**Background**

Inspectors of Japanese timber houses must look for damp, termite damage and leaking pipes under the floor. They enter through a 600 mm floor hatch, and the crawl space is typically 350 mm high. Crawling in is slow and dirty. We need a battery-powered tracked crawler with a moving camera and lamps, driven by radio from a tablet. A small machine-building shop will make 50 a year to order, mostly one at a time for inspection firms, which do their own repairs with hand tools.

**Goals**

- Drive at 0.15 m/s or more and turn on the spot.
- Climb a 25° slope of loose soil and cross a 40 mm pipe lying on the ground.
- Pass over 20 mm rubble between the tracks.
- Pan the camera through at least 300°. Tilt it from 25° below level to straight up at the joists.
- Give at least 10× optical zoom, to judge cracks from a distance.
- Work for two hours on one battery at a mean draw of 30 W. The battery is changed without tools.

**Constraints**

- Overall size at most 420 mm long, 300 mm wide and 280 mm high.
- Mass at most 8.5 kg, so that one person can lower it through the hatch.
- Battery below 100 Wh, the usual limit for carrying it by air without special approval.
- Damp soil, thrown dirt and dripping water; no immersion. Air up to 30 °C.
- No cable to the operator.
- Build cost at most ¥450,000 each, bought parts included.
- Tooling for the whole product at most ¥3 million. One fitter assembles each machine.

## Design

**What the ground asks of each track**

1. **Loads.** I size at the 8.5 kg limit, 83 N.
   - A 25° slope takes 83 × sin 25° / 2 = 18 N per track.
   - Turning on the spot, with friction 0.8 and 160 mm of track on the ground, takes 0.8 × 83 × 0.16 / 4 = 2.7 N m. Over the 216 mm track spacing that is 12 N per track.
   - Together, 30 N at the belt cords' 44.5 mm radius is 1.3 N m.
   - The worst case is one track hauling the whole weight over an edge: 83 × 0.0445 = 3.7 N m.

2. **Motors.** Each track gets a 12 V planetary gearmotor of 2.1 N m rated, 4 N m peak and 42 rpm. Ten 27.94 mm belt pitches per turn give 0.196 m/s. Two motors also give the turn on the spot without a steering mechanism.

3. **A short footprint.** Polyethylene rails hold the runs 47.5 mm from the axle line; the wheels' radius is 43.5 mm. The belt slides on them. At a friction of 0.25, weight and tension cost about 0.25 × (42 + 18) = 15 N, which brings the 30 N above to 45 N, or 2.0 N m. At the edge the pull itself carries the weight, so only tension presses on the rails: 83 + 5 = 88 N, or 3.9 of the motor's 4 N m. As the friction is assumed, that isn't proven: the pull must be measured before release, and the gearing lowered if it falls short. Only the 160 mm between the ramps lies flat. Flat between axles 251 mm apart, the track would need over half as much turning force again.

**Driving a belt in mud**

4. **Cogs, not friction.** At peak torque a belt pulls 4 / 0.0445 = 90 N. On a muddy smooth wheel with friction 0.15, that would need about 205 N mean tension per run. Two rows of rubber cogs need only about 50 N. With four pairs engaged, the pressure is about 90 / (8 × 6 × 2.5) = 0.75 MPa. The cogs also guide the belt beside rims and rails. Tooth gaps open to the side, so that soil can leave.

5. **A bought tension member.** Tread and cogs are cured onto an endless 15 × 2 mm polyester-cord belt that breaks at 3 kN. Its tight run sees about 140 N at peak pull. A steel-link track would add many pieces to assemble.

6. **The motor shaft carries torque only.** Each drive wheel has its own 6808 and 6805 bearings. A stainless driver turns it through three pins in rubber bushes, 4 / (3 × 0.0125) = 107 N per pin. Belt tension, pull and weight put about 200 N on the wheel, 100 N per bearing. The wheels' outer rings turn under load, so their seats are 0.021 to 0.030 mm tight.

7. **Motors on one line.** Each motor is 97 mm long with gearhead and encoder. Two would not fit end to end in the box's 166 mm inner width. The gearheads therefore reach into the hollow wheels, which leaves 8 mm between the encoders.

8. **Tension.** The front idler sits on a slider with 4 mm of forward travel and 5 mm back. Jack screws set it and clamp screws hold it. A spring would add parts without need, since the cogs need little tension.

**Fitting the camera under the joists**

9. **Camera ahead of the box.** The camera stands 152 mm above its deck. On the 142.5 mm high box it would reach 295 mm, over the limit. On a low front bay it reaches 246 mm, and the lens axis still passes 53 mm above the lid. The battery lies beneath it, opposite the track motors at the rear.

10. **Two axes round a bought 18× zoom block.** A fixed camera aimed by turning the robot could not look up.
    - Pan: a stepper giving 0.020 N m drives through 5.5:1, about 0.08 N m at 75% efficiency. Starting the head and overcoming seals and a slope should take about half that.
    - Tilt: 0.018 N m through 4:1 gives about 0.05 N m. The unit's imbalance is estimated at 0.011 N m at most. On level ground, its weight toward lens and fan keeps the gear teeth on one flank.
    - Pan turns on two 6802 bearings. Tilt turns on two 6800 bearings in arms located by dowels.

11. **Heat without vents.** The head makes 5.2 W at rest and 6.9 W moving. The zoom block sits on a finned aluminium yoke with a fan. Platform, spindle, chassis and three aluminium columns lead heat to the deck.

**Keeping soil out and radio in**

12. **Welded hull, plastic lid.** Box and bay are 2 mm aluminium strips bent to shape and welded between flat sides. A moulded tub would take much of the tooling money. The lid is ABS, because the access point sits beneath it and metal would block the radio. Lid, deck, hatch and rear panel squeeze 3 mm foam to 2 mm against stop rings.

13. **Head seal.** A rubbing seal would load the small pan motor. A 4 mm lip behind a 0.8 mm gap makes a labyrinth instead.

14. **Battery.** Two hours at 30 W need 60 Wh. Four 21700 cells give 72 Wh. The pack slides out through a hatch held by two thumb screws, and is charged outside the robot.

15. **Cables.** Battery and lamp leads pass a split grommet. Power, serial line and Ethernet for the camera share one cable with an M8 plug, so deck and camera lift off together. An 18-way slip ring serves the head. The zoom block's leads coil round the tilt axis. The rear switch cuts all power.

**Making 50 a year**

- Hull, plates, deck and brackets: laser-cut sheet, bent where needed. A new revision costs no tool.
- Wheels, mounts, axles and spindle: turned, with bearing seats and shoulders on common axes. Gears are hobbed.
- Rails, arms and yoke: milled. The yoke's trunnion bores are reamed in line.
- Camera base, shells, covers, drum and battery cradle: sintered nylon, which allows undercuts and snap hooks without moulds.
- Belts: one segmented press mould serves all 100 a year. The smoked window is drawn over a form. These two take the tooling money.

**Putting it together and taking it apart**

1. Press bearings and bushes into the wheels; join motors, mounts and drivers.
2. Build each track on its inner plate. Lay the belt round the drive wheel, bring idler and rails into the loop, then add spacers and outer plate, and tension it.
3. Weld and coat the hull. Fit the cradle and bolt on both tracks from inside with four M5 screws each.
4. Fit main board, rear panel and wiring.
5. Build the tilt unit, set it on the platform and close the shells. Join head, chassis and base on the deck.
6. Plug in the camera, fix the deck, then add shelf, battery, hatch and lid.

A belt change means taking the track unit off the box and opening it. That is the price of a belt held between two plates.

**Check against the brief**

- Size: met. At most 380 of 420 mm over the lugs with the idlers fully forward, 265 of 300 mm over the axle caps, 246 of 280 mm high. It passes the 600 mm hatch.
- Mass: met by estimate, 7 of 8.5 kg; to be weighed.
- Speed: met, 0.196 m/s at rated motor speed against 0.15.
- Slope and turning: to be tested. With rail friction, both together take 2.0 of the rated 2.1 N m. The drag of loose soil comes on top and must be worked out, and the grip on it is unknown.
- 40 mm pipe: to be tested. The axles stand 66.5 mm high and the tracks lead the hull.
- 20 mm rubble: met on firm ground while the soft fins stand, with 24.5 mm under the track plates. Stiff lugs would keep 21.5 mm, but lie up to 156 mm apart, so one end could sink lower: the fins' sag must be measured. To be tested on loose soil, where the lugs sink in.
- Camera travel: met, 350° pan, 30° down to 90° up. Looking straight back, though, the lid hides whatever lies more than about 12° below level. Whether the buyer needs that view is still to be asked; it would take a lower box, a higher camera or both.
- Zoom: met, 18× against 10×.
- Running time: met at the stated draw, 72 / 30 = 2.4 h with a new pack. Below 60 / 72 = 83% of its capacity, it must be replaced.
- Battery: met, 72 Wh against 100, changed by hand.
- Repairs with hand tools: met for whatever screws hold, belts and motors included. Spare wheels must come with their bearings pressed in.
- No cable: met by the access point; range to be tested.
- Dirt and drips: to be tested. The head would not survive flooding.
- 30 °C air: to be tested. I estimate 53 to 56 °C at the zoom block, but up to 61 °C if both axes never rest, against its 60 °C rating. That is too hot, so the camera board must let each axis move for at most five minutes in any ten, a limit the design doesn't have yet. The head would then make 5.2 + 1.7 / 2 = 6.05 W on average, which brings the block to about 30 + 31 × 6.05 / 6.9 = 57 °C. The inspector may sometimes have to wait before aiming again; the buyer must be asked about that.
- Cost and tooling: not costed. Sheet metal, sintered nylon and bought camera, motors and belt core serve them. Both must be priced before release, and one fitter's assembly tried and timed.

Two further points stay open. A large stone can still jam a track, leaving the current limit to protect the motor; how to fetch out a stranded robot must be settled with the buyer. And there is no parking brake, only gear friction and, with the power on, shorted windings: if it creeps on 25°, the motors need brakes.

design.py (build123d, millimetres) builds the pieces and their assembly, and ends with product, the parts list, where each made piece names the folder of its shop programs. Its other words: bodies: what moves as one, the first standing still; joins: how the copies of a body hold; joints: a tree, each at 0 in the pose drawn; couples: gears, screws, belts and cables; rolls: how it runs on the floor; cables: drawn only; order: each copy with the way it comes from, and how far; show: about six seconds of the product at work; along: threaded on before the wire is fixed; yearly: how many are made in a year; spec: the ratings, loads, sizes and flows of such a product; drives: what moves each axis; tools: tool points with their payload. Part 1 of 4:

FILE: design.py
"""Tracked under-floor inspection crawler. It faces -x; its left side is -y."""

import functools
import math

from build123d import *


LOW = (Align.CENTER, Align.CENTER, Align.MIN)
HIGH = (Align.CENTER, Align.CENTER, Align.MAX)
SIDES = (-1, 1)  # left, right
CLEAR = {2: 2.4, 3: 3.4, 4: 4.5, 5: 5.5, 6: 6.6}  # clearance holes, ISO 273
SUNK = {3: 6.8, 6: 13.5}  # countersinks for ISO 10642
CLINCH = {3: (4.2, 6.3, 1.5), 5: (6.4, 8.7, 2)}  # self-clinching nuts: shank, body, height
INSERT_D, INSERT_L = 4, 4  # M3 heat-set insert
B6800, B6802, B6805, B6808 = (10, 19, 5), (15, 24, 5), (25, 37, 7), (40, 52, 7)  # bore, outside, width
SEAT_TIGHT, SHAFT_PLAY = 0.01, 0.01  # a bearing's outer ring is pressed in; its inner ring slides on by hand, so no press acts through the balls
SEAT_6800, SEAT_6802 = (size[1] - SEAT_TIGHT for size in (B6800, B6802))
M7 = {24: 0.021, 37: 0.025, 52: 0.03}  # lower limits, ISO 286: the wheels' outer rings turn under the load, and would creep in a lighter fit
HUB_6802, HUB_6805, HUB_6808 = (size[1] - M7[size[1]] for size in (B6802, B6805, B6808))
SHAFT_6800, SHAFT_6802, SHAFT_6805, SHAFT_6808 = (size[0] - SHAFT_PLAY for size in (B6800, B6802, B6805, B6808))
PILOT_PLAY = 0.02  # of a pilot in its reamed or bored hole
CLIP_GROOVE, CLIP_SLOT, CLIP_T = 14.3, 1.1, 1  # DIN 471 15 x 1
EDGE = 0.5  # lead-in chamfers
PLATE_EDGE = 0.3  # chamfer round both faces of the track plates, by which the robot is lifted
SHEET, BEND_R = 2, 2  # hull sheet and its inside radius
FOAM, FOAM_SET = 3, 2  # gaskets, free and squeezed
STOP_RING, STOP_RING_HOLE = (4.2, 6), 5.8  # each screw through a gasket clamps a ring that the foam holds

# Belt and wheels
AXLE_X, AXLE_Z = 125.5, 66.5
TRACK_Y, BELT_W, BELT_T = 108, 43, 4
WHEEL_D, WHEEL_W, WHEEL_RIM, WHEEL_BOSS = 87, 30, 16, 70  # the drive wheel has a ring of teeth on each side of its rim
MIDDLE_LAND, EDGE_LAND, MUD_D = 4, 3, 82  # the band lies on three lands; grit and mud escape into the grooves between them, and to both sides
RUN, RUN_X, CROWN_R = 47.5, 80, 45  # the rails hold both runs this far from the axles' line, out to x = 80
BAND_W, BAND_T = 15, 2  # the corded flat belt on which the tread is cured; its cords lie in its middle, under rubber and a nylon facing
COGS, COG, COG_PLAY, COG_LEAD = 28, (12, 9, 4), 0.5, 1  # two rows of rubber cogs (root, tip, height) drive the belt and guide it beside rims and rails; soil falls out between them
SPROCKET_TEETH, SPROCKET_D, TOOTH_ROUND = 10, 85.5, 1  # at the cords the teeth are 27.96 apart and the cogs 27.94
GAP_FLOOR, GAP_W, GAP_FLANK, GAP_ROUND = 38, 9.4, 15, 3.2  # a gap leaves 1.5 under its cog and is open to the side, so mud is pressed out
GROUPS, TREAD_START = 4, -44  # the tread repeats four times, from the first stiff lug on the top run
LUG, LUG_PITCH = (13, 9, 12), 40  # stiff lug: root, tip, height
FIN, FIN_PITCH, FIN_BEND = (4.6, 2.6, 15), 9.5, 3.8  # soft fin, bent in plan
FIN_STARTS = (61, 125.7)  # two sets of six fins in each group
LIGHT_D, LIGHT_R = 9, 33  # lightening holes of the drive wheel, which the plates cover
IDLER_SEAT = 12  # where the idler's bearings stop; its smooth faces catch no finger
WEB_FROM, WEB_TO, WEB_HOLE = 17, 22, 14  # the drive wheel's web, which does not touch the shaft
DRIVER_FROM, DRIVER_FLANGE, DRIVER_HUB, DRIVER_SET = 11.5, (34, 5), 13, 10  # pin and bush coupling: the keyed half, and its set screw's length
DRIVE_PIN, DRIVE_PIN_R, BUSH_D, BUSH_SEAT = (4, 10), 12.5, 8, 7.8  # three pins bear 107 N each at peak torque

# Track frame
BOX_Y = 85  # the box's side, on which the inner plate lies
INNER_T, OUTER_T, PLATE_R = 4, 3, 42
INNER_Y, OUTER_Y = BOX_Y + INNER_T, TRACK_Y + BELT_W / 2 - OUTER_T  # the faces between which the wheels run
WHEEL_Y = TRACK_Y - WHEEL_W / 2
PLATE_FRONT, PLATE_REAR = -120, 124  # centres of the outer plate's round ends
AXLE_SLOT, AXLE_SLOT_END = 16, -119
NOTCH_X, NOTCH_W, NOTCH_DEEP = -89, 12, 18
SPACER_X, SPACER_Z, SPACER_D, SPACER_TAP, SPACER_EDGE = (-79, 3.5, 86), 38, 6, 9, 0.3
SPACERS = [(x, -SPACER_Z) for x in SPACER_X] + [(x, SPACER_Z) for x in SPACER_X[::2]]
SPACER_L = OUTER_Y - INNER_Y
RAIL_W, RAIL_BACK, RAIL_ENDS, RAIL_HOLE, RAIL_CORNER = 37, 32, (-86, 92), 6.6, 4  # the holes leave the plastic room to grow
RAIL_RIB, RAIL_REBATE = BAND_W, COG[2] + COG_PLAY  # the running face stands between the belt's cogs; the shoulders bear them when the belt tips
INNER_FRONT, INNER_CORNER = -136, 10
HEAD_SLOT, TENSION, SLACK = 12, 4, 5  # slot for the idler axle's screw; travel forward, and back until the belt hangs slack
CLAMP_Z, JACK_Z, JACK_Y, JACK_L = 32, 22.5, 80.5, 25
BLOCK_X, BLOCK, BLOCK_PITCH = -120.5, (17, 9, 9), 8
SLIDER_T, SLIDER_H, SLIDER_FRONT, SLIDER_REAR, SLIDER_TAB, SLIDER_CORNER = 3, 73, -21.5, 12, 16, 3
BOLTS = [(x, z) for x in (-15, 70) for z in (-22, 22)]  # track unit to box
DOWELS, DOWEL_D, DOWEL_L, DOWEL_PLAY = [(-15, 0), (70, 0)], 4, 8, 0.3
CAP_D, CAP_T, CAP_HOLE, CAP_EDGE, CAP_SUNK = 30, 3, 8.5, 1, 0.25  # its screw lies a little under the face, in a ring of the countersink
AXLE_COLLAR, AXLE_SPIGOT, AXLE_TAP, AXLE_MOUTH = (22, 5.5), (15.8, 2), 15, 7.5  # the cap screw's head clamps the cap 0.7 before it could reach the axle
SUPPORT_PCD, SUPPORT_D, SUPPORT_RECESS = 15, 28, (10, 2)

# Track motor and its mount
MOTOR_D, GEARHEAD_L, CAN_D, CAN_L, ENCODER_L = 32, 43, 29, 45, 9
MOTOR_Y, MOTOR_PCD, MOTOR_BOSS, MOTOR_SHAFT, MOTOR_TAP = 101, 26, (16, 2), (8, 16), 6
CARRIER_D, CARRIER_Z = 20, (-11, -8)  # the last planet carrier, which holds the shaft in the gearhead
KEY_W, KEY_L, KEY_AT, KEY_SUNK, KEYWAY_TO = 2, 12, 9, 1.2, 5  # DIN 6885 A 2 x 2 x 12
MOUNT_FLANGE, MOUNT_PCD, MOUNT_D, MOUNT_NOSE, MOUNT_BORE, MOUNT_WALL = (57, 4), 50, 43, 39, 32.4, 3

# Hull
BELLY = 27
BOX_FRONT, BOX_REAR, RIM_TOP, RIM_T, RIM_W = -32, 161, 137.5, 6, 11
BOX_X, BOX_L = (BOX_FRONT + BOX_REAR) / 2, BOX_REAR - BOX_FRONT
LID_T, LID_CORNER, LID_EDGE, LID_PITCH = 3, 3, 5, (35.5, 54)
LID_SCREWS = [(a * LID_PITCH[0], b * (BOX_Y - LID_EDGE)) for a in SIDES for b in SIDES] + [(a * (BOX_L / 2 - LID_EDGE), b * LID_PITCH[1]) for a in SIDES for b in (-1, 0, 1)]
MOTOR_PORT, PORT_SEAL = 58, (55, 63, FOAM)
GROMMET_D, GROMMET_BORE, GROMMET_Z, GROMMET_GRIP = 20, 16, 74, 0.85
LAMP_LEAD = 1.4
GROMMET_LEADS = {"plus": (3, -4.5, 2.5), "minus": (-3, -4.5, 2.5), "left lamp core": (-1.5, 3.5, LAMP_LEAD), "right lamp core": (1.5, 3.5, LAMP_LEAD)}  # y, z, diameter
SOCKET_Y, SOCKET_FLANGE, SOCKET_BACK = -28, (14, 3), 6  # the camera's bulkhead socket, beside the grommet
CAMERA_PLUG, CAMERA_PLUG_THREAD = (10, 26), (8, 6)  # M8 plug to IEC 61076-2-104; it passes the camera's collar
BAY_Y, BAY_TOP, BAY_RIM_FRONT = 68, 89, -154
BAY_OPENING, BAY_OPENING_X = (99, 88), -91.5  # under the deck
NOSE_X, NOSE_LOW, NOSE_HIGH, NOSE_TOP, NOSE_R = -165.5, 58.5, 78.5, 88.5, 3
NOSE = [(NOSE_X + NOSE_TOP - NOSE_HIGH, NOSE_TOP), (NOSE_X, NOSE_HIGH), (NOSE_X, NOSE_LOW), (NOSE_X + NOSE_LOW - BELLY, BELLY)]
PORT_W, PORT_TOP, PORT_DOWN = 80, 67, 33  # battery port: its top, and its foot down the slope
WIRE_Y, LEAD_NOTCH = -26, (5, 5.5)  # the lamp lead's way through the bracket and the deck's gasket
HATCH_W, HATCH_TOP, HATCH_DOWN, HATCH_CORNER = 123, 76.5, 39, 2
KNOB_Y, KNOB_DOWN, KNOB_D, KNOB_H = 54.5, 13, 10.5, 6
DECK_FRONT, DECK_REAR, DECK_W, DECK_T, DECK_NOTCH = -155, -34, 124, 3, 5
DECK_Z, DECK_SCREW_X, DECK_SCREW_Y = BAY_TOP + FOAM_SET + DECK_T, (-146, -46), 50
DECK_GASKET, COLLAR_SEAL = (119, 116), (15.5, 28, FOAM)
TETHER_AT = (-61, -44)  # the safety wire's screw
BRACKET_X, BRACKET_T, BRACKET_W, BRACKET_FOOT, BRACKET_BACK, BRACKET_TAB = -162.5, 1.5, 143, 84, -155.5, (14, -141)
LAMP_Y, LAMP_Z, LAMP, LAMP_PITCH, LAMP_EAR, LENS_PITCH, LENS_D = 36, 88, (55, 12, 6), 63, (8, 2.5), 20, 9.5
LAMP_BEVEL, LENS_H, LENS_PIP = 2.5, 1.8, (3.5, 0.5)  # the modules' sloped ends; each lens has a pip over its diode
DECK_WASHER = (3.2, 7, 0.5)  # ISO 7089 M3
PANEL_Z, PANEL, PANEL_PORT, PANEL_SCREWS = 102, (168, 36), (120, 24), (146, 20)
SWITCH_Y, SWITCH_HOLE, FUSE_Y, BUSH_HOLE = 0, 20, 36, 12.2
GUARD_W, GUARD_H = 110, 17  # two flanges keep posts and pipes off the rocker and the fuse cap

# Battery and boards
BATTERY, BATTERY_X, BATTERY_Z, BATTERY_EDGE = (110, 76, 24), -92, 38, 3
PLUG, PLUG_IN, PLUG_Z, PULL, PULL_Y = (15, 10.2, 5.2), 5, 17.5, (15, 26, 1.5), -22  # XT30 plug and finger loop on the pack's front
CRADLE_FRONT, CRADLE_WALL, CRADLE_PLAY, CRADLE_RIB = -130, 2, 0.6, 10
FLARE_L, FLARE, FLARE_LIP = 5, 3, 1.4  # the cradle's mouth opens at 31 degrees, to more than the port's width
CRADLE_SCREWS = [(x, y) for x in (-120, -50) for y in (-28, 28)]
BOARD, BOARD_X, BOARD_HOLES, BOARD_T, BOARD_POST = (110, 90), 38, (100, 80), 1.6, 10
BOARD_Z, PILLAR_L = BELLY + BOARD_POST, 50
SHELF, SHELF_CORNER, SHELF_Z, SHELF_POST = (110, 104), 4, BOARD_Z + BOARD_T + PILLAR_L, 8
MAIN_PLUGS = {"supply": (48, 0), "left motor": (48, -24), "right motor": (48, 24), "left encoder": (14, -38), "right encoder": (14, 38), "converter": (34, 38), "radio": (-12, -38),
              "camera": (-48, 0), "lamp": (-48, 20)}  # sockets on the main board
RADIO, RADIO_Y, RADIO_HOLES = (88, 56), -20, (80, 48)
CONVERTER, CONVERTER_Y, CONVERTER_HOLES = (66, 34), 31, (58, 26)

# Camera base; heights from the deck
CAMERA_X, PAN = -97, 44
BASE_R, BASE_H, FOOT_R, FOOT_ROUND, BASE_FLOOR, WALL = 57, 38, 45, 10.5, 2.5, 2.2
LABEL, LABEL_Z = (28, 14), 29
DOOR, DOOR_Z, DOOR_ANGLE = (14, 26), 16, 26  # the card door is only a seam, as the tablet keeps the recordings
PIP_D, PIP_R, PIP_Z, PIP_ANGLE = 3.5, 54.5, 8, 12  # two status pips in the heel, unlit
EAR_ANGLE, EAR_R, EAR_Z, EAR, LUG_T = 154, 61.5, 11, (10, 6), 1  # the safety wire's ear
BOSS_R, BOSS_D = 33, 8
COLUMN_R, COLUMN, COLUMN_SOCKET, COLUMN_PLAY = 45, (3.2, 8), (11, 10), 0.2  # three aluminium columns stand on the deck, and lead the chassis's heat into it
LIP_T, LIP_H = 1.5, 4  # the base's lip rises between the head's skirt and its platform: a labyrinth that opens outward and down
DRAIN, DRAIN_R, DRAIN_ANGLES = (7, 3), 47, (150, 240, 330)  # slots under the heel, which drain onto the deck
CAMERA_CABLE, BUNG_L, BUNG_FLANGE, BUNG_TIGHT, BUNG_MOUTH = 4.5, 6, 1.5, 0.8, 8  # a slit bung seals the collar and grips the cable
CAMERA_BOARD_D, CABLE_PORT = 80, 14
KEY_PORT, KEY_PORT_ANGLE = 7, 240  # through the chassis; each shell screw is panned over it
COLLAR_D, COLLAR_L, COLLAR_PLAY, COLLAR_UP = 18, 7, 0.4, 5  # centres the base, lines the deck's hole, and stands above the floor against water
CAMERA_PLUG_R = 14  # the camera board's sockets face its middle, at these angles
CAMERA_PLUGS = {"pan sensor": 0, "pan motor": 45, "zoom": 105, "supply": 160, "serial": 210, "tilt motor": 270, "tilt sensor": 315}
CHASSIS_D, CHASSIS_Z, CHASSIS_T = 102, 22, 3
HOUSING_D, HOUSING_FLANGE, HOUSING_ENDS, HOUSING_PCD = 30, (46, 4), (-4, 9.5), 38
SPINDLE_FLANGE, SPINDLE_PCD, SPINDLE_PILOT, SPINDLE_BORE, SPINDLE_L = (30, 3.5), 22, (16, 2.5), 12.6, 20.5
SLIP_D, SLIP_ENDS, SLIP_EAR, SLIP_STUB = 12.4, (-22, 3), (5, 1.5), (6, 2.5)  # capsule slip ring in the spindle, from the platform's top
SHOULDER_6802, BORE_6802 = 17.5, 22  # each bears on one ring only
PAN_SPACER = (15.1, SHOULDER_6802, HOUSING_ENDS[1] - HOUSING_ENDS[0] - 2 * B6802[2])  # between the pan bearings' inner rings
MODULE, WHEEL_TEETH, PINION_TEETH, BACKLASH, WHEEL_T, PINION_T, PINION_HUB = 0.5, 132, 24, 0.05, 4, 5, (10, 5)
MESH = MODULE * (WHEEL_TEETH + PINION_TEETH) / 2
STOP_R, STOP_D, STOP_L = 27, 2, 8
PAN_WHEEL_Z = CHASSIS_Z + CHASSIS_T + HOUSING_FLANGE[1]
CAMERA_BOARD_Z = CHASSIS_Z + CHASSIS_T - BOARD_POST  # the board hangs under the chassis, parts down, and is wired before the base goes on

# Camera head; x along the lens, heights from the tilt axis
TILT_Z, DOME_R, SKIRT_GAP, WAIST = 196, 52.5, 0.8, (-62, -8)
SKIRT_Z = DECK_Z + BASE_H + SKIRT_GAP - TILT_Z
LIP_R = BASE_R - WALL - SKIRT_GAP
SPLIT_X, SPLIT_ANGLE = -5, 117  # joint of the front and rear shell; over the crown it leans back, so that the whole window lies in the front shell
TONGUE_L, TONGUE_W, TONGUE_T, TONGUE_PLAY = 4, 88, 0.9, 0.15  # the front shell laps under the rear one, in silicone sealant
WINDOW_R, WINDOW_T, WINDOW_W, WINDOW_ARC, OPENING_END = 50.25, 1.5, 46, (-49, 114), 110  # the opening runs over the crown
SCOOP, SCOOP_FLOOR, SCOOP_ROUND = [(41, 18.5), (48, 20), (52, 24), (58, 28.5), (67, 31), (85, 32)], -2, 8  # flank: radius, half width
COVER, COVER_Z, COVER_T, COVER_LEDGE = (44, 77), -18.5, 1.2, 3
HOOK_Z, HOOK_W, HOOK_T, HOOK_Y, BARB = -16, 8, 1, 37, 1.2  # each hook is 11 long, and is strained by 1.5% as it snaps
LINE_Y, LINE = 35, (0.5, 0.3)  # fine line over each cheek
PLATFORM_D, PLATFORM_Z, PLATFORM_T, SHELL_SCREW = 2 * (LIP_R - LIP_T - SKIRT_GAP), -63, 3, 34
PLATFORM_TOP = PLATFORM_Z + PLATFORM_T
DRUM_R, DRUM_T, DRUM_LIP, DRUM_Y, LENS_PORT = 46, 2, 21.5, 19, 30
DRUM_ARC, DRUM_VENT, DRUM_WEB, DRUM_SPOKE = 280, 36, 21, 8  # the drum only masks the window: its back and sides are open to the air
DRUM_SCREWS, ZOOM_HOLES, ZOOM_TAP = [(25, -8), (25, 8)], (50, 20), 5  # the block's tapped holes, in its sides and its base
ZOOM, ZOOM_BARREL, ZOOM_SOCKET = (60, 34, 38), (28, 41.5), (7, 16, 7)  # its sockets lie on the rear face and open to the left
LEAD_X, COIL_R, COIL_Y = -34.5, 12, (33, 38)  # the block's leads run along its left side to the trunnion, and coil in the left cheek
YOKE_L, YOKE_T, YOKE_Y, YOKE_EAR, YOKE_BORE, YOKE_ROUND = 56, 3, 22, (20, 8), 10, 6.5  # one piece carries the block and both trunnions, in bores reamed in line
SINK_FINS, SINK_FIN, SINK_GAP, SINK_H, SINK_L = 8, 1.5, 2.5, 6.5, 44  # the yoke's floor is the block's heat sink
FAN, FAN_PITCH, FAN_BORE, FAN_HUB, FAN_STRUT, FAN_BLADES = (30, 7), 24, 28, 15, (2.5, 1.5), 7
TRUNNION_SHOULDER, TRUNNION_BORE, TRUNNION_TIGHT, END_FLOAT = 12, 7, 0.03, 0.2
TRUNNION_SCREWS = [(-5, -13), (5, -13)]  # through the tilt wheel into the yoke
TRUNNION_LINER, LINER_TIGHT = (6, 8), 0.06  # bore and length of the bush that keeps the leads off the metal
TILT_TEETH, TILT_PINION_T, TILT_PINION_HUB = 96, 4, (10, 4.5)  # the drum is heavy toward lens and fan, which keeps the teeth on one flank
TILT_MESH = MODULE * (TILT_TEETH + PINION_TEETH) / 2
ARM_Y, MOTOR_ARM_Y, ARM_T, ARM_SCREW_X, ARM_BORE, ARM_TAP = 22.5, 27, 6, 8, 17, 10
ARM_DOWEL, ARM_DOWEL_X, ARM_DOWEL_DEEP, DOWEL_TIGHT = (2, 8), 13.5, 7, 0.02  # two dowels in each arm's foot bring the bearings into line
DOWEL_FLOAT = 0.25  # each arm's rear dowel stands in a slot, which holds it sideways and frees it by so much each way along the foot
ARM = [(17, PLATFORM_TOP), (17, -20), (22, -15), (22, -1), (13, 27)]  # half of the arm's outline
TILT_RANGE, PAN_HALF = (-30, 90), 175
STOP_PEG_L, STOP_PEG_R, FLAG_R, GROOVE = 6, 14.5, 18, (3.2, 3)
FLAG, FLAG_OVERRUN = (2.5, 1.2, 5.5), 5  # the drum's vane reaches past the home sensor's beam; its groove in the arm runs so many degrees beyond the range
SENSOR, SENSOR_GAP, SENSOR_DEEP, SENSOR_SCREW, SENSOR_PLAY = (9, 5, 2), 3, 8.5, 6.5, 0.3
SENSOR_PORT = (SENSOR[0] + SENSOR_PLAY, 7.5)  # its straight ends hold the fork on its flag's path, so a home sensor cannot turn on its one screw
PAN_MOTOR, PAN_MOTOR_PITCH, PAN_MOTOR_PILOT, PAN_MOTOR_SHAFT = (20, 38), 16, (15, 1.5), (4, 15)  # NEMA 8
TILT_CAN, TILT_PILOT, TILT_SHAFT, TILT_FLAT = (36, 12.5), (16, 1.5), (5, 10), 2  # round NEMA 14
TILT_EARS, TILT_EAR, TILT_EAR_ANGLE = 44, (7, 2), 55


def ring_of(radius, count, start=0):
    """Points spaced evenly round the origin."""
    return [(radius * math.cos(a), radius * math.sin(a)) for a in (math.radians(start + 360 * k / count) for k in range(count))]


def corners_of(size):
    return [(a * size[0] / 2, b * size[1] / 2) for a in SIDES for b in SIDES]


def half_section(*points):
    """The half section of a round piece, from (diameter, height) corners; a third number chamfers that corner."""
    with BuildSketch() as section:
        Polygon(*[(p[0] / 2, p[1]) for p in points], align=None)
        for d, z, size in (p for p in points if len(p) == 3):
            chamfer(section.vertices().sort_by_distance((d / 2, z, 0))[0], size)
    return Plane.XZ * section.sketch


def moved_in(corners, depth):
    """A polyline moved to its left."""
    ways = [(Vector(b) - Vector(a)).normalized() for a, b in zip(corners, corners[1:])]
    lefts = [Vector(-w.Y, w.X) for w in (ways[0], *ways, ways[-1])]
    return [tuple(Vector(c) + (a + b) * (depth / (1 + a.dot(b))))[:2] for c, a, b in zip(corners, lefts, lefts[1:])]


def bent_section(corners, thickness, radius):
    """The section of a sheet whose outside runs through the corners, bending left."""
    inside = moved_in(corners, thickness)
    with BuildSketch() as section:
        Polygon(*corners, *inside[::-1], align=None)
        for points, r in ((corners, radius + thickness), (inside, radius)):
            fillet([section.vertices().sort_by_distance((*p, 0))[0] for p in points[1:-1]], r)
    return section.sketch


# ---------------------------------------------------------------- belt

RAMP = math.atan2(RUN - CROWN_R, AXLE_X - RUN_X) - math.asin((WHEEL_D / 2 - CROWN_R) / math.hypot(AXLE_X - RUN_X, RUN - CROWN_R))
# The belt's six arcs, clockwise from the top: centre, inside radius, and the normal's angle from upright at each end.
BELT_ARCS = [
    ((RUN_X, RUN - CROWN_R), CROWN_R, 0, RAMP),
    ((AXLE_X, 0), WHEEL_D / 2, RAMP, math.pi - RAMP),
    ((RUN_X, CROWN_R - RUN), CROWN_R, math.pi - RAMP, math.pi),
    ((-RUN_X, CROWN_R - RUN), CROWN_R, math.pi, math.pi + RAMP),
    ((-AXLE_X, 0), WHEEL_D / 2, math.pi + RAMP, 2 * math.pi - RAMP),
    ((-RUN_X, RUN - CROWN_R), CROWN_R, 2 * math.pi - RAMP, 2 * math.pi),
]


def on_arc(centre, radius, angle):
    return Vector(centre) + Vector(math.sin(angle), math.cos(angle)) * radius


def belt_stretches():
    """Each arc with the straight after it, measured on the middle of the band."""
    for (c, r, a, b), (c2, r2, _, _) in zip(BELT_ARCS, BELT_ARCS[1:] + BELT_ARCS[:1]):
        yield c, r, a, b, (r + BAND_T / 2) * (b - a), (on_arc(c2, r2, b) - on_arc(c, r, b)).length


BELT_L = sum(arc + straight for *_, arc, straight in belt_stretches())


def on_belt(s):
    """The place on the belt's inner face, s along from the middle of the top run: x along the belt, y outward."""
    s = (s - RUN_X) % BELT_L
    for c, r, a, b, arc, straight in belt_stretches():
        if s <= arc + straight:
            angle = a + (b - a) * min(s / arc, 1)
            return Location(on_arc(c, r, angle), -math.degrees(angle)) * Pos(max(s - arc, 0), 0)
        s -= arc + straight


def belt_outline(depth):
    """All that lies inside the belt's inner face, grown by depth."""
    with BuildSketch() as outline:
        with BuildLine():
            for (c, r, a, b), (c2, r2, _, _) in zip(BELT_ARCS, BELT_ARCS[1:] + BELT_ARCS[:1]):
                ThreePointArc(*[on_arc(c, r + depth, t) for t in (a, (a + b) / 2, b)])
                Line(on_arc(c, r + depth, b), on_arc(c2, r2 + depth, b))
        make_face()
    return outline.sketch


def cog(s):
    """A cog of the row on side s; its inner face leans back, to lead it onto rims and rails."""
    root, tip, high = COG
    near, far = WHEEL_RIM / 2 + COG_PLAY, WHEEL_W / 2
    with BuildPart() as part:
        for depth, length, lean in ((-1, root, 0), (0, root, 0), (high, tip, COG_LEAD)):
            with BuildSketch(Plane.XZ.offset(depth)):
                with Locations((0, s * (near + lean + far) / 2)):
                    Rectangle(length, far - near - lean)
        loft(ruled=True)
    return part.part


@functools.cache
def lug(size, bend):
    root, tip, high = size
    with BuildPart() as part:
        for z, shift in ((-BELT_W / 2, 0), (0, bend), (BELT_W / 2, 0)):
            with BuildSketch(Plane((shift, BELT_T, z))):
                Polygon((-root / 2, -1), (root / 2, -1), (root / 2, 0), (tip / 2, high), (-tip / 2, high), (-root / 2, 0), align=None)
        loft(ruled=True)
    return part.part


def tread():
    """Each lug's distance along the belt, size and bend: two stiff lugs, then twice six fins that reverse after three."""
    group = [(0, LUG, 0), (LUG_PITCH, LUG, 0)] + [(start + k * FIN_PITCH, FIN, FIN_BEND * (-1 if k < 3 else 1)) for start in FIN_STARTS for k in range(6)]
    return [(TREAD_START + g * BELT_L / GROUPS + s, size, bend) for g in range(GROUPS) for s, size, bend in group]


def make_belt():
    with BuildPart() as belt:
        extrude(belt_outline(BELT_T), BELT_W / 2, both=True)
        add([on_belt(s) * lug(size, bend) for s, size, bend in tread()])
        extrude(belt_outline(0), BELT_W, both=True, mode=Mode.SUBTRACT)
        extrude(belt_outline(BAND_T), BAND_W / 2, both=True, mode=Mode.SUBTRACT)
        with Locations(*[on_belt(k * BELT_L / COGS) for k in range(COGS)]):
            add([cog(s) for s in SIDES])
    return belt.part


def make_band():
    with BuildPart() as band:
        extrude(belt_outline(BAND_T), BAND_W / 2, both=True)
        extrude(belt_outline(0), BAND_W, both=True, mode=Mode.SUBTRACT)
    return band.part


# ---------------------------------------------------------------- track unit; z points outward

RIM_FROM, RIM_TO = (WHEEL_W - WHEEL_RIM) / 2, (WHEEL_W + WHEEL_RIM) / 2
MUD_GROOVES = [(RIM_FROM + EDGE_LAND, (WHEEL_W - MIDDLE_LAND) / 2), ((WHEEL_W + MIDDLE_LAND) / 2, RIM_TO - EDGE_LAND)]


def wheel_blank(*bore):
    with BuildPart() as wheel:
        revolve(half_section((WHEEL_D, RIM_FROM, EDGE), (WHEEL_D, RIM_TO, EDGE), *bore), Axis.Z)
        for a, b in MUD_GROOVES:
            revolve(half_section((MUD_D, a), (WHEEL_D, a), (WHEEL_D, b), (MUD_D, b)), Axis.Z, mode=Mode.SUBTRACT)
    return wheel.part


DRIVE_BORE = [(HUB_6805, WHEEL_W, EDGE), (HUB_6805, WHEEL_W - B6805[2]), (B6805[1] - 3, WHEEL_W - B6805[2]), (B6805[1] - 3, WEB_TO), (WEB_HOLE, WEB_TO), (WEB_HOLE, WEB_FROM, EDGE),
              (B6808[1] - 3, WEB_FROM), (B6808[1] - 3, B6808[2]), (HUB_6808, B6808[2]), (HUB_6808, 0, EDGE)]
IDLER_HALF = [(HUB_6802, RIM_FROM, 0.3), (HUB_6802, IDLER_SEAT), (BORE_6802, IDLER_SEAT)]
IDLER_BORE = [(d, WHEEL_W - z, *edge) for d, z, *edge in IDLER_HALF] + IDLER_HALF[::-1]
DRIVE_PINS, LIGHT_HOLES = ring_of(DRIVE_PIN_R, 3), ring_of(LIGHT_R, SPROCKET_TEETH, 180 / SPROCKET_TEETH)


def sprocket_outline():
    deep = WHEEL_D / 2 - GAP_FLOOR
    mouth = GAP_W / 2 + deep * math.tan(math.radians(GAP_FLANK))
    with BuildSketch() as outline:
        Circle(SPROCKET_D / 2)
        with PolarLocations(GAP_FLOOR, SPROCKET_TEETH):
            Polygon((0, -GAP_W / 2), (deep, -mouth), (deep, mouth), (0, GAP_W / 2), align=None, mode=Mode.SUBTRACT)
        floors, tips = outline.vertices().group_by(lambda v: round(math.hypot(v.X, v.Y)))
        fillet(floors, GAP_ROUND)
        fillet([outline.vertices().sort_by_distance(tip)[0] for tip in tips], TOOTH_ROUND)
    return outline.sketch


def make_drive_wheel():
    """Its own two bearings carry it; the motor only turns it, through the bushes in its web."""
    with BuildPart() as wheel:
        with BuildSketch(Plane.XY, Plane.XY.offset(RIM_TO)):
            add(sprocket_outline())
            Circle(WHEEL_BOSS / 2 - 1, mode=Mode.SUBTRACT)
        extrude(amount=RIM_FROM)
        add(wheel_blank((WHEEL_BOSS, RIM_TO), (WHEEL_BOSS, WHEEL_W), *DRIVE_BORE, (WHEEL_BOSS, 0), (WHEEL_BOSS, RIM_FROM)))
        with Locations(*LIGHT_HOLES):
            Hole(LIGHT_D / 2)
        with Locations(*[(*p, WEB_TO) for p in DRIVE_PINS]):
            Hole(BUSH_SEAT / 2, WEB_TO - WEB_FROM)
    return wheel.part


def make_idler_wheel():
    """It has no teeth: the belt's cogs guide on its rim."""
    return wheel_blank(*IDLER_BORE)


DRIVER_L = WEB_TO - DRIVER_FROM
DRIVER = [(DRIVER_HUB, DRIVER_L, EDGE), (DRIVER_HUB, DRIVER_FLANGE[1]), (*DRIVER_FLANGE, EDGE), (DRIVER_FLANGE[0], 0, EDGE)]
DRIVER_SCREW = Location((-DRIVER_FLANGE[0] / 2, 0, DRIVER_FLANGE[1] / 2), (0, -90, 0))


def make_driver():
    with BuildPart() as driver:
        revolve(half_section(*DRIVER, (MOTOR_SHAFT[0], 0, EDGE), (MOTOR_SHAFT[0], DRIVER_L)), Axis.Z)
        Box(KEYWAY_TO, KEY_W, DRIVER_L, align=(Align.MIN, Align.CENTER, Align.MIN), mode=Mode.SUBTRACT)
        with Locations(*DRIVE_PINS):
            Hole(DRIVE_PIN[0] / 2)
        with Locations(DRIVER_SCREW):
            Hole(3 / 2, DRIVER_FLANGE[0] / 2)
    return driver.part


def outer_plate_outline():
    with BuildSketch() as outline:
        SlotCenterPoint(((PLATE_FRONT + PLATE_REAR) / 2, 0), (PLATE_REAR, 0), 2 * PLATE_R)
        SlotCenterPoint((AXLE_SLOT_END - PLATE_R, 0), (AXLE_SLOT_END, 0), AXLE_SLOT, mode=Mode.SUBTRACT)
        with Locations((NOTCH_X, PLATE_R), (NOTCH_X, -PLATE_R)):
            SlotOverall(2 * NOTCH_DEEP, NOTCH_W, rotation=90, mode=Mode.SUBTRACT)
        fillet([v for v in outline.vertices() if v.X < -AXLE_X or abs(v.X - NOTCH_X) < NOTCH_W and abs(v.Y) > PLATE_R - 1], 1.5)
        with Locations(*SPACERS, *[(AXLE_X + x, y) for x, y in ring_of(SUPPORT_PCD / 2, 4, 45)]):
            Circle(CLEAR[3] / 2, mode=Mode.SUBTRACT)
    return outline.sketch


def outline_edges(plate):
    """The edges round both faces of a flat plate."""
    return [edge for face in plate.faces().filter_by(Plane.XY) for edge in face.outer_wire().edges()]


def make_outer_plate():
    with BuildPart() as plate:
        extrude(outer_plate_outline(), OUTER_T, dir=(0, 0, 1))
        chamfer(outline_edges(plate), PLATE_EDGE)
    return plate.part


BLOCK_SCREWS = [(BLOCK_X + a * BLOCK_PITCH / 2, b * JACK_Z) for b in SIDES for a in SIDES]
MOUNT_SCREWS = [(AXLE_X + x, y) for x, y in ring_of(MOUNT_PCD / 2, 4, 45)]
INNER_SPACERS = [(x, s * SPACER_Z) for x in SPACER_X for s in SIDES]  # both rows are full, so that one plate serves both sides


def inner_plate_outline():
    with BuildSketch() as outline:
        with BuildLine():
            Polyline((PLATE_REAR, PLATE_R), (INNER_FRONT, PLATE_R), (INNER_FRONT, -PLATE_R), (PLATE_REAR, -PLATE_R))
            ThreePointArc((PLATE_REAR, -PLATE_R), (PLATE_REAR + PLATE_R, 0), (PLATE_REAR, PLATE_R))
        make_face()
        fillet(outline.vertices().group_by(Axis.X)[0], INNER_CORNER)
        SlotCenterPoint((INNER_FRONT, 0), (SLACK - AXLE_X, 0), HEAD_SLOT, mode=Mode.SUBTRACT)
        with Locations(*[((SLACK - TENSION) / 2 - AXLE_X, s * CLAMP_Z) for s in SIDES]):
            SlotCenterToCenter(TENSION + SLACK, CLEAR[4], mode=Mode.SUBTRACT)
        with Locations((AXLE_X, 0)):
            Circle(MOUNT_D / 2 + 0.15, mode=Mode.SUBTRACT)
    return outline.sketch


def make_inner_plate():
    with BuildPart() as plate:
        extrude(inner_plate_outline(), INNER_T, dir=(0, 0, 1))
        chamfer(outline_edges(plate), PLATE_EDGE)
        for points, d in ((BLOCK_SCREWS + MOUNT_SCREWS, 3), (BOLTS, CLINCH[5][0]), (DOWELS, DOWEL_D)):
            with Locations(*points):
                Hole(d / 2)
        with Locations(*[Location(p, (180, 0, 0)) for p in INNER_SPACERS]):
            CounterSinkHole(CLEAR[3] / 2, SUNK[3] / 2, INNER_T, 90)
    return plate.part


def make_spacer():
    with BuildPart() as spacer:
        revolve(half_section((0, SPACER_TAP), (3, SPACER_TAP), (3, 0), (SPACER_D, 0, SPACER_EDGE), (SPACER_D, SPACER_L, SPACER_EDGE), (3, SPACER_L), (3, SPACER_L - SPACER_TAP), (0, SPACER_L - SPACER_TAP)), Axis.Z)
    return spacer.part


def rail_outline(depth=0):
    with BuildSketch() as outline:
        with Locations((0, RUN - CROWN_R)):
            SlotCenterToCenter(2 * RUN_X, 2 * (CROWN_R - depth))
        with Locations((sum(RAIL_ENDS) / 2, RAIL_BACK)):
            Rectangle(RAIL_ENDS[1] - RAIL_ENDS[0], RUN, align=(Align.CENTER, Align.MIN), mode=Mode.INTERSECT)
        fillet([v for v in outline.vertices() if abs(v.X) > RUN_X + 1], RAIL_CORNER)
    return outline.sketch


def make_slide_rail():
    with BuildPart() as rail:
        extrude(rail_outline(), RAIL_RIB / 2, both=True)
        extrude(rail_outline(RAIL_REBATE), RAIL_W / 2, both=True)
        with Locations(*[(x, SPACER_Z) for x in SPACER_X]):
            Hole(RAIL_HOLE / 2)
    return rail.part


MOUNT_END = MOTOR_Y + MOUNT_WALL - BOX_Y
MOUNT_SEAT = WHEEL_Y - BOX_Y
MOUNT = [(MOUNT_BORE, -MOUNT_FLANGE[1], EDGE), (MOUNT_FLANGE[0], -MOUNT_FLANGE[1], EDGE), (MOUNT_FLANGE[0], 0), (MOUNT_D, 0), (MOUNT_D, MOUNT_SEAT), (SHAFT_6808, MOUNT_SEAT), (SHAFT_6808, MOUNT_SEAT + B6808[2]),
         (MOUNT_NOSE, MOUNT_SEAT + B6808[2] + 1), (MOUNT_NOSE, MOUNT_END, EDGE), (MOTOR_BOSS[0] + 0.1, MOUNT_END), (MOTOR_BOSS[0] + 0.1, MOUNT_END - MOUNT_WALL), (MOUNT_BORE, MOUNT_END - MOUNT_WALL)]


def make_motor_mount():
    with BuildPart() as mount:
        revolve(half_section(*MOUNT), Axis.Z)
        with Locations(*ring_of(MOUNT_PCD / 2, 4, 45)):
            Hole(CLEAR[3] / 2)
        with Locations(*[(*p, MOUNT_END) for p in ring_of(MOTOR_PCD / 2, 4, 45)]):
            CounterSinkHole(CLEAR[3] / 2, SUNK[3] / 2, MOUNT_WALL, 90)
    return mount.part


SUPPORT_L = OUTER_Y - (WHEEL_Y + WHEEL_W - B6805[2])
SUPPORT = [(0, 0), (SUPPORT_D, 0, EDGE), (SUPPORT_D, SUPPORT_L - B6805[2]), (SHAFT_6805, SUPPORT_L - B6805[2]), (SHAFT_6805, SUPPORT_L, EDGE), (SUPPORT_RECESS[0], SUPPORT_L),
           (SUPPORT_RECESS[0], SUPPORT_L - SUPPORT_RECESS[1]), (0, SUPPORT_L - SUPPORT_RECESS[1])]


def make_wheel_support():
    with BuildPart() as support:
        revolve(half_section(*SUPPORT), Axis.Z)
        with Locations(*ring_of(SUPPORT_PCD / 2, 4, 45)):
            Hole(3 / 2)
    return support.part


AXLE_Y = INNER_Y + SLIDER_T  # the axle stands on the slider
IDLER_BEARINGS = (WHEEL_Y + IDLER_SEAT - B6802[2], WHEEL_Y + WHEEL_W - IDLER_SEAT)
AXLE_CLIP, AXLE_SHOULDER, AXLE_FACE = IDLER_BEARINGS[0] - AXLE_Y, IDLER_BEARINGS[1] + B6802[2] - AXLE_Y, OUTER_Y - AXLE_Y
AXLE_L = AXLE_FACE + AXLE_SPIGOT[1]
AXLE = [(SHAFT_6802, 0, EDGE), (SHAFT_6802, AXLE_SHOULDER), (SHOULDER_6802, AXLE_SHOULDER), (SHOULDER_6802, AXLE_FACE - AXLE_COLLAR[1]), (AXLE_COLLAR[0], AXLE_FACE - AXLE_COLLAR[1]),
        (AXLE_COLLAR[0], AXLE_FACE), (AXLE_SPIGOT[0], AXLE_FACE), (AXLE_SPIGOT[0], AXLE_L, EDGE)]


def clip_groove(top):
    return half_section((CLIP_GROOVE, top - CLIP_SLOT), (B6802[1], top - CLIP_SLOT), (B6802[1], top), (CLIP_GROOVE, top))


def make_idler_axle():
    with BuildPart() as axle:
        revolve(half_section((0, 0), *AXLE, (0, AXLE_L)), Axis.Z)
        revolve(clip_groove(AXLE_CLIP), Axis.Z, mode=Mode.SUBTRACT)
        with Locations(Rot(180, 0, 0)):
            Hole(6 / 2, AXLE_TAP)
        with Locations((0, 0, AXLE_L)):
            CounterSinkHole(6 / 2, AXLE_MOUTH / 2, AXLE_TAP, 90)
    return axle.part


def make_axle_cap():
    with BuildPart() as cap:
        revolve(half_section((0, 0), (CAP_D, 0), (CAP_D, CAP_T, CAP_EDGE), (0, CAP_T)), Axis.Z)
        with Locations((0, 0, CAP_T)):
            CounterSinkHole(CAP_HOLE / 2, SUNK[6] / 2 + CAP_SUNK, CAP_T, 90)
    return cap.part


SLIDER_LINE = [(SLIDER_REAR, SLIDER_T), (SLIDER_FRONT, SLIDER_T), (SLIDER_FRONT, -SLIDER_TAB)]


def make_slider():
    with BuildPart() as slider:
        extrude(Plane.XZ * bent_section(SLIDER_LINE, SLIDER_T, SLIDER_T), SLIDER_H / 2, both=True)
        fillet(slider.edges().filter_by(Axis.X).group_by(Axis.Z)[0], SLIDER_CORNER)
        Hole(CLEAR[6] / 2)
        with Locations((0, CLAMP_Z), (0, -CLAMP_Z)):
            Hole(4 / 2)
        with Locations(*[Location((SLIDER_FRONT, s * JACK_Z, JACK_Y - INNER_Y), (0, -90, 0)) for s in SIDES]):
            Hole(4 / 2, SLIDER_T)
    return slider.part


def make_jack_block():
    with BuildPart() as block:
        Box(*BLOCK, align=LOW)
        with Locations(*[(s * BLOCK_PITCH / 2, 0, BLOCK[2]) for s in SIDES]):
            CounterSinkHole(CLEAR[3] / 2, SUNK[3] / 2, BLOCK[2], 90)
    return block.part


# ---------------------------------------------------------------- hull

WALL_TOP = RIM_TOP - RIM_T
BEND_OUT = BEND_R + SHEET
BOARD_POSTS = [(BOARD_X + x, y) for x, y in corners_of(BOARD_HOLES)]
PANEL_NUTS = [(y, PANEL_Z + z) for y, z in corners_of(PANEL_SCREWS)]


BOX_LINE = [(BOX_FRONT, WALL_TOP), (BOX_FRONT, BELLY), (BOX_REAR, BELLY), (BOX_REAR, WALL_TOP)]


def make_box():
    """Front wall, floor and rear wall in one strip, welded between the two sides."""
    with BuildPart() as box:
        extrude(Plane.XZ * bent_section(BOX_LINE, SHEET, BEND_R), BOX_Y - SHEET, both=True)
        with BuildSketch(Plane.YZ.offset(BOX_FRONT)):
            for y, d in ((0, GROMMET_D), (SOCKET_Y, BUSH_HOLE)):
                with Locations((y, GROMMET_Z)):
                    Circle(d / 2)
        with BuildSketch(Plane.YZ.offset(BOX_REAR - SHEET)):
            with Locations((0, PANEL_Z)):
                RectangleRounded(*PANEL_PORT, 3)
            with Locations(*PANEL_NUTS):
                Circle(CLINCH[3][0] / 2)
        extrude(amount=SHEET, mode=Mode.SUBTRACT)
        with Locations(*[(*p, BELLY + SHEET) for p in BOARD_POSTS]):
            Hole(CLINCH[3][0] / 2, SHEET)
    return box.part


def make_box_side():
    """y is up."""
    with BuildPart() as side:
        with BuildSketch() as outline:
            Polygon(*BOX_LINE, align=None)
            fillet(outline.vertices().group_by(Axis.Y)[0], BEND_OUT)
            for points, d in (([(AXLE_X, 0)], MOTOR_PORT), (BOLTS, CLEAR[5]), (DOWELS, DOWEL_D + DOWEL_PLAY)):
                with Locations(*[(x, AXLE_Z + z) for x, z in points]):
                    Circle(d / 2, mode=Mode.SUBTRACT)
        extrude(amount=SHEET)
    return side.part


def rim_outline(inset=0):
    with BuildSketch() as outline:
        RectangleRounded(BOX_L - 2 * inset, 2 * BOX_Y - 2 * inset, 1 + 4 * inset)
        RectangleRounded(BOX_L - 2 * RIM_W, 2 * BOX_Y - 2 * RIM_W, 4, mode=Mode.SUBTRACT)
    return outline.sketch


def make_rim():
    with BuildPart() as rim:
        extrude(rim_outline(), RIM_T)
        with Locations(*LID_SCREWS):
            Hole(4 / 2)
    return rim.part


def make_lid_gasket():
    with BuildPart() as gasket:
        extrude(rim_outline(0.3), FOAM)
        with Locations(*LID_SCREWS):
            Hole(STOP_RING_HOLE / 2)
    return gasket.part


def make_lid():
    """Plastic, so that the radio passes."""
    with BuildPart() as lid:
        with BuildSketch():
            RectangleRounded(BOX_L, 2 * BOX_Y, LID_CORNER)
            with Locations(*LID_SCREWS):
                Circle(CLEAR[4] / 2, mode=Mode.SUBTRACT)
        extrude(amount=LID_T)
    return lid.part


def on_slope(down, y=0, out=0):
    """A place on the nose's lower slope, so far down from its upper corner; z points out of the hull."""
    return Location(Plane((NOSE_X, y, NOSE_LOW), (1, 0, -1), (-1, 0, -1))) * Pos(down, 0, out)


DECK_SCREWS = [(x, s * DECK_SCREW_Y) for x in DECK_SCREW_X for s in SIDES]
BAY_W, BAY_END = 2 * (BAY_Y - SHEET), BOX_FRONT + 0.5  # the floor reaches under the box's bend
BAY_LINE = [*NOSE, (BAY_END, BELLY)]


def make_bay():
    """Nose and floor in one strip, welded between the two sides."""
    with BuildPart() as bay:
        extrude(Plane.XZ * bent_section(BAY_LINE, SHEET, NOSE_R), BAY_W / 2, both=True)
        foot, inner = (on_slope(PORT_DOWN, out=out).position for out in (1, -SHEET - 1))
        with BuildSketch(Plane.XZ):
            Polygon((foot.X, foot.Z), (inner.X, inner.Z), (inner.X, PORT_TOP), (NOSE_X - 1, PORT_TOP), (NOSE_X - 1, foot.Z), align=None)
        extrude(amount=PORT_W / 2, both=True, mode=Mode.SUBTRACT)
        with Locations(*[on_slope(KNOB_DOWN, s * KNOB_Y) for s in SIDES]):
            Hole(CLINCH[3][0] / 2, SHEET)
        with Locations(*[(*p, BELLY + SHEET) for p in CRADLE_SCREWS]):
            Hole(CLEAR[3] / 2, SHEET)
    return bay.part


def make_bay_side():
    """y is up."""
    with BuildPart() as side:
        with BuildSketch() as outline:
            Polygon((BOX_FRONT, BAY_TOP), (NOSE_X + BAY_TOP - NOSE_HIGH, BAY_TOP), *NOSE[1:], (BOX_FRONT, BELLY), align=None)
            fillet([outline.vertices().sort_by_distance((*p, 0))[0] for p in NOSE[1:]], NOSE_R + SHEET)
        extrude(amount=SHEET)
    return side.part


def bay_frame(front, length, width, corner):
    """A frame round the bay's opening."""
    with BuildSketch() as frame:
        with Locations((front + length / 2, 0)):
            RectangleRounded(length, width, corner) if corner else Rectangle(length, width)
        with Locations((BAY_OPENING_X, 0)):
            RectangleRounded(*BAY_OPENING, 4, mode=Mode.SUBTRACT)
    return frame.sketch


def bay_rim_outline():
    return bay_frame(BAY_RIM_FRONT, BOX_FRONT - BAY_RIM_FRONT, BAY_W, 0)


def make_bay_rim():
    """Welded all round to nose, sides and box, and ground flush for the deck's gasket."""
    with BuildPart() as rim:
        extrude(bay_rim_outline(), SHEET)
        with Locations(*DECK_SCREWS):
            Hole(CLINCH[3][0] / 2)
    return rim.part


def make_deck_gasket():
    """Its two ends close on the lamps' twin lead."""
    with BuildPart() as gasket:
        with BuildSketch():
            add(bay_frame(BAY_RIM_FRONT, *DECK_GASKET, 6))
            with Locations(*DECK_SCREWS):
                Circle(STOP_RING_HOLE / 2, mode=Mode.SUBTRACT)
            with Locations((BAY_RIM_FRONT, WIRE_Y)):
                Rectangle(BAY_OPENING[0], GROMMET_GRIP * 2 * LAMP_LEAD, mode=Mode.SUBTRACT)
        extrude(amount=FOAM)
    return gasket.part


def make_collar_seal():
    """Glued under the deck; it hugs the camera's collar."""
    return sleeve(*COLLAR_SEAL)

def hatch_line(out):
    foot = on_slope(HATCH_DOWN).position
    return moved_in([(NOSE_X, HATCH_TOP), NOSE[2], (foot.X, foot.Z)], -out)


def hatch_layer(out, thickness, hole):
    """A layer on the nose, whose outside lies so far out from it."""
    with BuildPart() as layer:
        extrude(Plane.XZ * bent_section(hatch_line(out), thickness, NOSE_R + SHEET + out - thickness), HATCH_W / 2, both=True)
        fillet(layer.edges().filter_by(GeomType.LINE).filter_by(lambda e: abs(e.length - thickness) < 0.01), HATCH_CORNER)
        with Locations(*[on_slope(KNOB_DOWN, s * KNOB_Y, out) for s in SIDES]):
            Hole(hole / 2, thickness)
    return layer.part


def make_hatch():
    return hatch_layer(FOAM_SET + SHEET, SHEET, CLEAR[3])


def make_hatch_gasket():
    """Lines the whole hatch, keeps the battery home and shuts out what the nose ploughs up."""
    return hatch_layer(FOAM_SET, FOAM, STOP_RING_HOLE)


CAMERA_FEET, COLUMNS = ring_of(BOSS_R, 3, 60), ring_of(COLUMN_R, 3, 60)  # in the camera base's frame, which faces forward
KEY_PORT_AT, = ring_of(SHELL_SCREW * math.sqrt(2), 1, KEY_PORT_ANGLE)


def deck_outline():
    with BuildSketch() as outline:
        with Locations(((DECK_FRONT + DECK_REAR) / 2, 0)):
            Rectangle(DECK_REAR - DECK_FRONT, DECK_W)
        with Locations(*[(DECK_FRONT, s * DECK_W / 2) for s in SIDES]):
            Circle(DECK_NOTCH, mode=Mode.SUBTRACT)
        fillet(outline.vertices(), 1.5)
        with Locations((CAMERA_X, 0)):
            Circle((COLLAR_D + COLLAR_PLAY) / 2, mode=Mode.SUBTRACT)
    return outline.sketch


DECK_HOLES = DECK_SCREWS + [(CAMERA_X - x, -y) for x, y in CAMERA_FEET + COLUMNS]


def make_deck():
    with BuildPart() as deck:
        extrude(deck_outline(), DECK_T)
        with Locations(*DECK_HOLES):
            Hole(CLEAR[3] / 2)
        with Locations(TETHER_AT):
            Hole(3 / 2)
    return deck.part


LAMP_SCREWS = [s * LAMP_Y + a * LAMP_PITCH / 2 for s in SIDES for a in SIDES]


def bracket_plan():
    with BuildSketch() as plan:
        with Locations((BRACKET_BACK, 0)):
            Rectangle(BRACKET_BACK - NOSE_X, BRACKET_W, align=(Align.MAX, Align.CENTER))
        with Locations(*[(BRACKET_BACK, s * DECK_SCREW_Y) for s in SIDES]):
            Rectangle(BRACKET_TAB[1] - BRACKET_BACK, BRACKET_TAB[0], align=(Align.MIN, Align.CENTER))
        fillet([v for v in plan.vertices() if abs(v.Y) < BRACKET_W / 2 - 1], 3)
        with Locations(*DECK_SCREWS[:2]):
            Circle(CLEAR[3] / 2, mode=Mode.SUBTRACT)
    return plan.sketch


BRACKET_LINE = [(BRACKET_TAB[1] + 1, DECK_Z + BRACKET_T), (BRACKET_X, DECK_Z + BRACKET_T), (BRACKET_X, BRACKET_FOOT)]


def make_lamp_bracket():
    with BuildPart() as bracket:
        extrude(Plane.XZ * bent_section(BRACKET_LINE, BRACKET_T, BRACKET_T), BRACKET_W, both=True)
        extrude(bracket_plan(), 2 * DECK_Z, mode=Mode.INTERSECT)
        with Locations(*[Location((BRACKET_X, y, LAMP_Z), (0, -90, 0)) for y in LAMP_SCREWS]):
            Hole(3 / 2, BRACKET_T)
        with BuildSketch(Plane.YZ.offset(BRACKET_X)):
            with Locations((WIRE_Y, BRACKET_FOOT)):
                SlotOverall(2 * LEAD_NOTCH[1], LEAD_NOTCH[0], rotation=90)
        extrude(amount=BRACKET_T, mode=Mode.SUBTRACT)
    return bracket.part


def panel_outline(hole):
    with BuildSketch() as outline:
        RectangleRounded(*PANEL, 3)
        with Locations(*corners_of(PANEL_SCREWS)):
            Circle(hole / 2, mode=Mode.SUBTRACT)
    return outline.sketch


GUARD_Y, GUARD_CORNER = PANEL[1] / 2 + BEND_OUT, 3
GUARD_LINE = [(-GUARD_Y, SHEET + GUARD_H), (-GUARD_Y, 0), (GUARD_Y, 0), (GUARD_Y, SHEET + GUARD_H)]


def make_rear_panel():
    with BuildPart() as panel:
        extrude(panel_outline(CLEAR[3]), SHEET)
        extrude(Plane.YZ * bent_section(GUARD_LINE, SHEET, BEND_R), GUARD_W / 2, both=True)
        fillet(panel.edges().filter_by(Axis.Y).group_by(Axis.Z)[-1], GUARD_CORNER)
        for y, d in ((SWITCH_Y, SWITCH_HOLE), (FUSE_Y, BUSH_HOLE)):
            with Locations((y, 0)):
                Hole(d / 2)
    return panel.part


def make_panel_gasket():
    with BuildPart() as gasket:
        with BuildSketch():
            add(panel_outline(STOP_RING_HOLE))
            RectangleRounded(*PANEL_PORT, 3, mode=Mode.SUBTRACT)
        extrude(amount=FOAM)
    return gasket.part


def make_port_seal():
    """Glued inside the box; it hugs the motor mount's flange."""
    return sleeve(*PORT_SEAL)


def make_battery_cradle():
    """An open sleeve on two skids; the pack slides in from the hatch, through a flared mouth."""
    back, floor = BATTERY_X + BATTERY[0] / 2, BELLY + SHEET
    wide, top = BATTERY[1] + 2 * CRADLE_PLAY, BATTERY_Z + BATTERY[2] + CRADLE_PLAY
    high, middle = top - BATTERY_Z, (BATTERY_Z + top) / 2
    with BuildPart() as cradle:
        with Locations((CRADLE_FRONT, 0, floor)):
            Box(back + CRADLE_WALL - CRADLE_FRONT, wide + 2 * CRADLE_WALL, top + CRADLE_WALL - floor, align=(Align.MIN, Align.CENTER, Align.MIN))
        skid = CRADLE_SCREWS[1][1]
        with Locations((BATTERY_X, 0, floor)):
            Box(BOX_L, 2 * skid - CRADLE_RIB, BATTERY_Z - floor - CRADLE_WALL, align=LOW, mode=Mode.SUBTRACT)
        with Locations(*[(BATTERY_X, s * (skid + 1.5 * CRADLE_RIB), floor) for s in SIDES]):
            Box(BOX_L, 2 * CRADLE_RIB, BATTERY_Z - floor - CRADLE_WALL, align=LOW, mode=Mode.SUBTRACT)
        with Locations((CRADLE_FRONT, 0, middle)):
            Box(FLARE_L, wide + 2 * (FLARE + FLARE_LIP), high + 2 * (FLARE + FLARE_LIP), align=(Align.MIN, Align.CENTER, Align.CENTER))
        for x, grow in ((CRADLE_FRONT, FLARE), (CRADLE_FRONT + FLARE_L, 0), (back, 0)):
            with BuildSketch(Plane.YZ.offset(x)):
                with Locations((0, middle)):
                    Rectangle(wide + 2 * grow, high + 2 * grow)
        loft(ruled=True, mode=Mode.SUBTRACT)
        with BuildSketch():
            with Locations(((CRADLE_FRONT + back) / 2, 0)):
                RectangleRounded(back - CRADLE_FRONT - 2 * CRADLE_RIB, 2 * skid - CRADLE_RIB - 2 * CRADLE_WALL, 5)
        extrude(amount=BAY_TOP, mode=Mode.SUBTRACT)
        with Locations(*[Location((*p, floor), (180, 0, 0)) for p in CRADLE_SCREWS]):
            Hole(INSERT_D / 2, INSERT_L + 2)
    return cradle.part


MODULE_POSTS = [(x, RADIO_Y + y) for x, y in corners_of(RADIO_HOLES)] + [(x, CONVERTER_Y + y) for x, y in corners_of(CONVERTER_HOLES)]


def make_shelf():
    with BuildPart() as shelf:
        with BuildSketch():
            RectangleRounded(*SHELF, SHELF_CORNER)
            with Locations(*corners_of(BOARD_HOLES)):
                Circle(CLEAR[3] / 2, mode=Mode.SUBTRACT)
            with Locations(*MODULE_POSTS):
                Circle(CLINCH[3][0] / 2, mode=Mode.SUBTRACT)
        extrude(amount=SHEET)
    return shelf.part


def make_main_board():
    with BuildPart() as board:
        with BuildSketch():
            Rectangle(*BOARD)
            with Locations(*corners_of(BOARD_HOLES)):
                Circle(3.2 / 2, mode=Mode.SUBTRACT)
        extrude(amount=BOARD_T)
    return board.part


# ---------------------------------------------------------------- camera base; x points forward


@functools.cache
def base_body(depth=0, floor=0):
    """The base's outer form, less depth all round."""
    with BuildPart() as body:
        with BuildSketch(Plane.XZ):
            with BuildLine():
                foot, r = (FOOT_R, floor), FOOT_ROUND - depth
                heel = RadiusArc(foot, (FOOT_R + r, floor + r * 0.9), -r)
                top = (BASE_R - depth, BASE_H + bool(depth))
                TangentArc(heel @ 1, top, tangent=heel % 1)
                Polyline(top, (0, top[1]), (0, floor), foot)
            make_face()
        revolve(axis=Axis.Z)
    return body.part


def on_base(angle, radius, z):
    """A place on the base's wall; z points outward, y up."""
    return Rot(0, 0, angle) * Location(Plane((radius, 0, z), (0, 1, 0), (1, 0, 0)))


EAR_FACE = Rot(0, 0, EAR_ANGLE) * Location(Plane((EAR_R, -EAR[1] / 2, EAR_Z), (1, 0, 0), (0, -1, 0)))
CAMERA_POSTS = ring_of(BOSS_R, 3)
LIP_BORE, LIP_ROOT = 2 * (LIP_R - LIP_T), 2 * BASE_R - WALL
LIP = [(LIP_BORE, BASE_H - WALL), (LIP_ROOT, BASE_H - WALL - LIP_H), (LIP_ROOT, BASE_H), (2 * LIP_R, BASE_H), (2 * LIP_R, BASE_H + LIP_H, EDGE), (LIP_BORE, BASE_H + LIP_H)]


def base_marks():
    """The label's recess and the seam of the memory card's door, as prisms that reach 0.5 into the wall."""
    with BuildPart() as marks:
        with BuildSketch(on_base(0, FOOT_R, LABEL_Z)):
            RectangleRounded(*LABEL, 1.5)
        with BuildSketch(on_base(DOOR_ANGLE, FOOT_R, DOOR_Z)):
            RectangleRounded(*DOOR, 1.5)
            RectangleRounded(DOOR[0] - 2 * LINE[0], DOOR[1] - 2 * LINE[0], 1, mode=Mode.SUBTRACT)
            with Locations((-DOOR[0] / 2, 0)):
                Rectangle(1.6, DOOR[1] - 4)
        extrude(amount=BASE_R - FOOT_R + 1)
        add(base_body(0.5, 0.5), mode=Mode.SUBTRACT)
    return marks.part
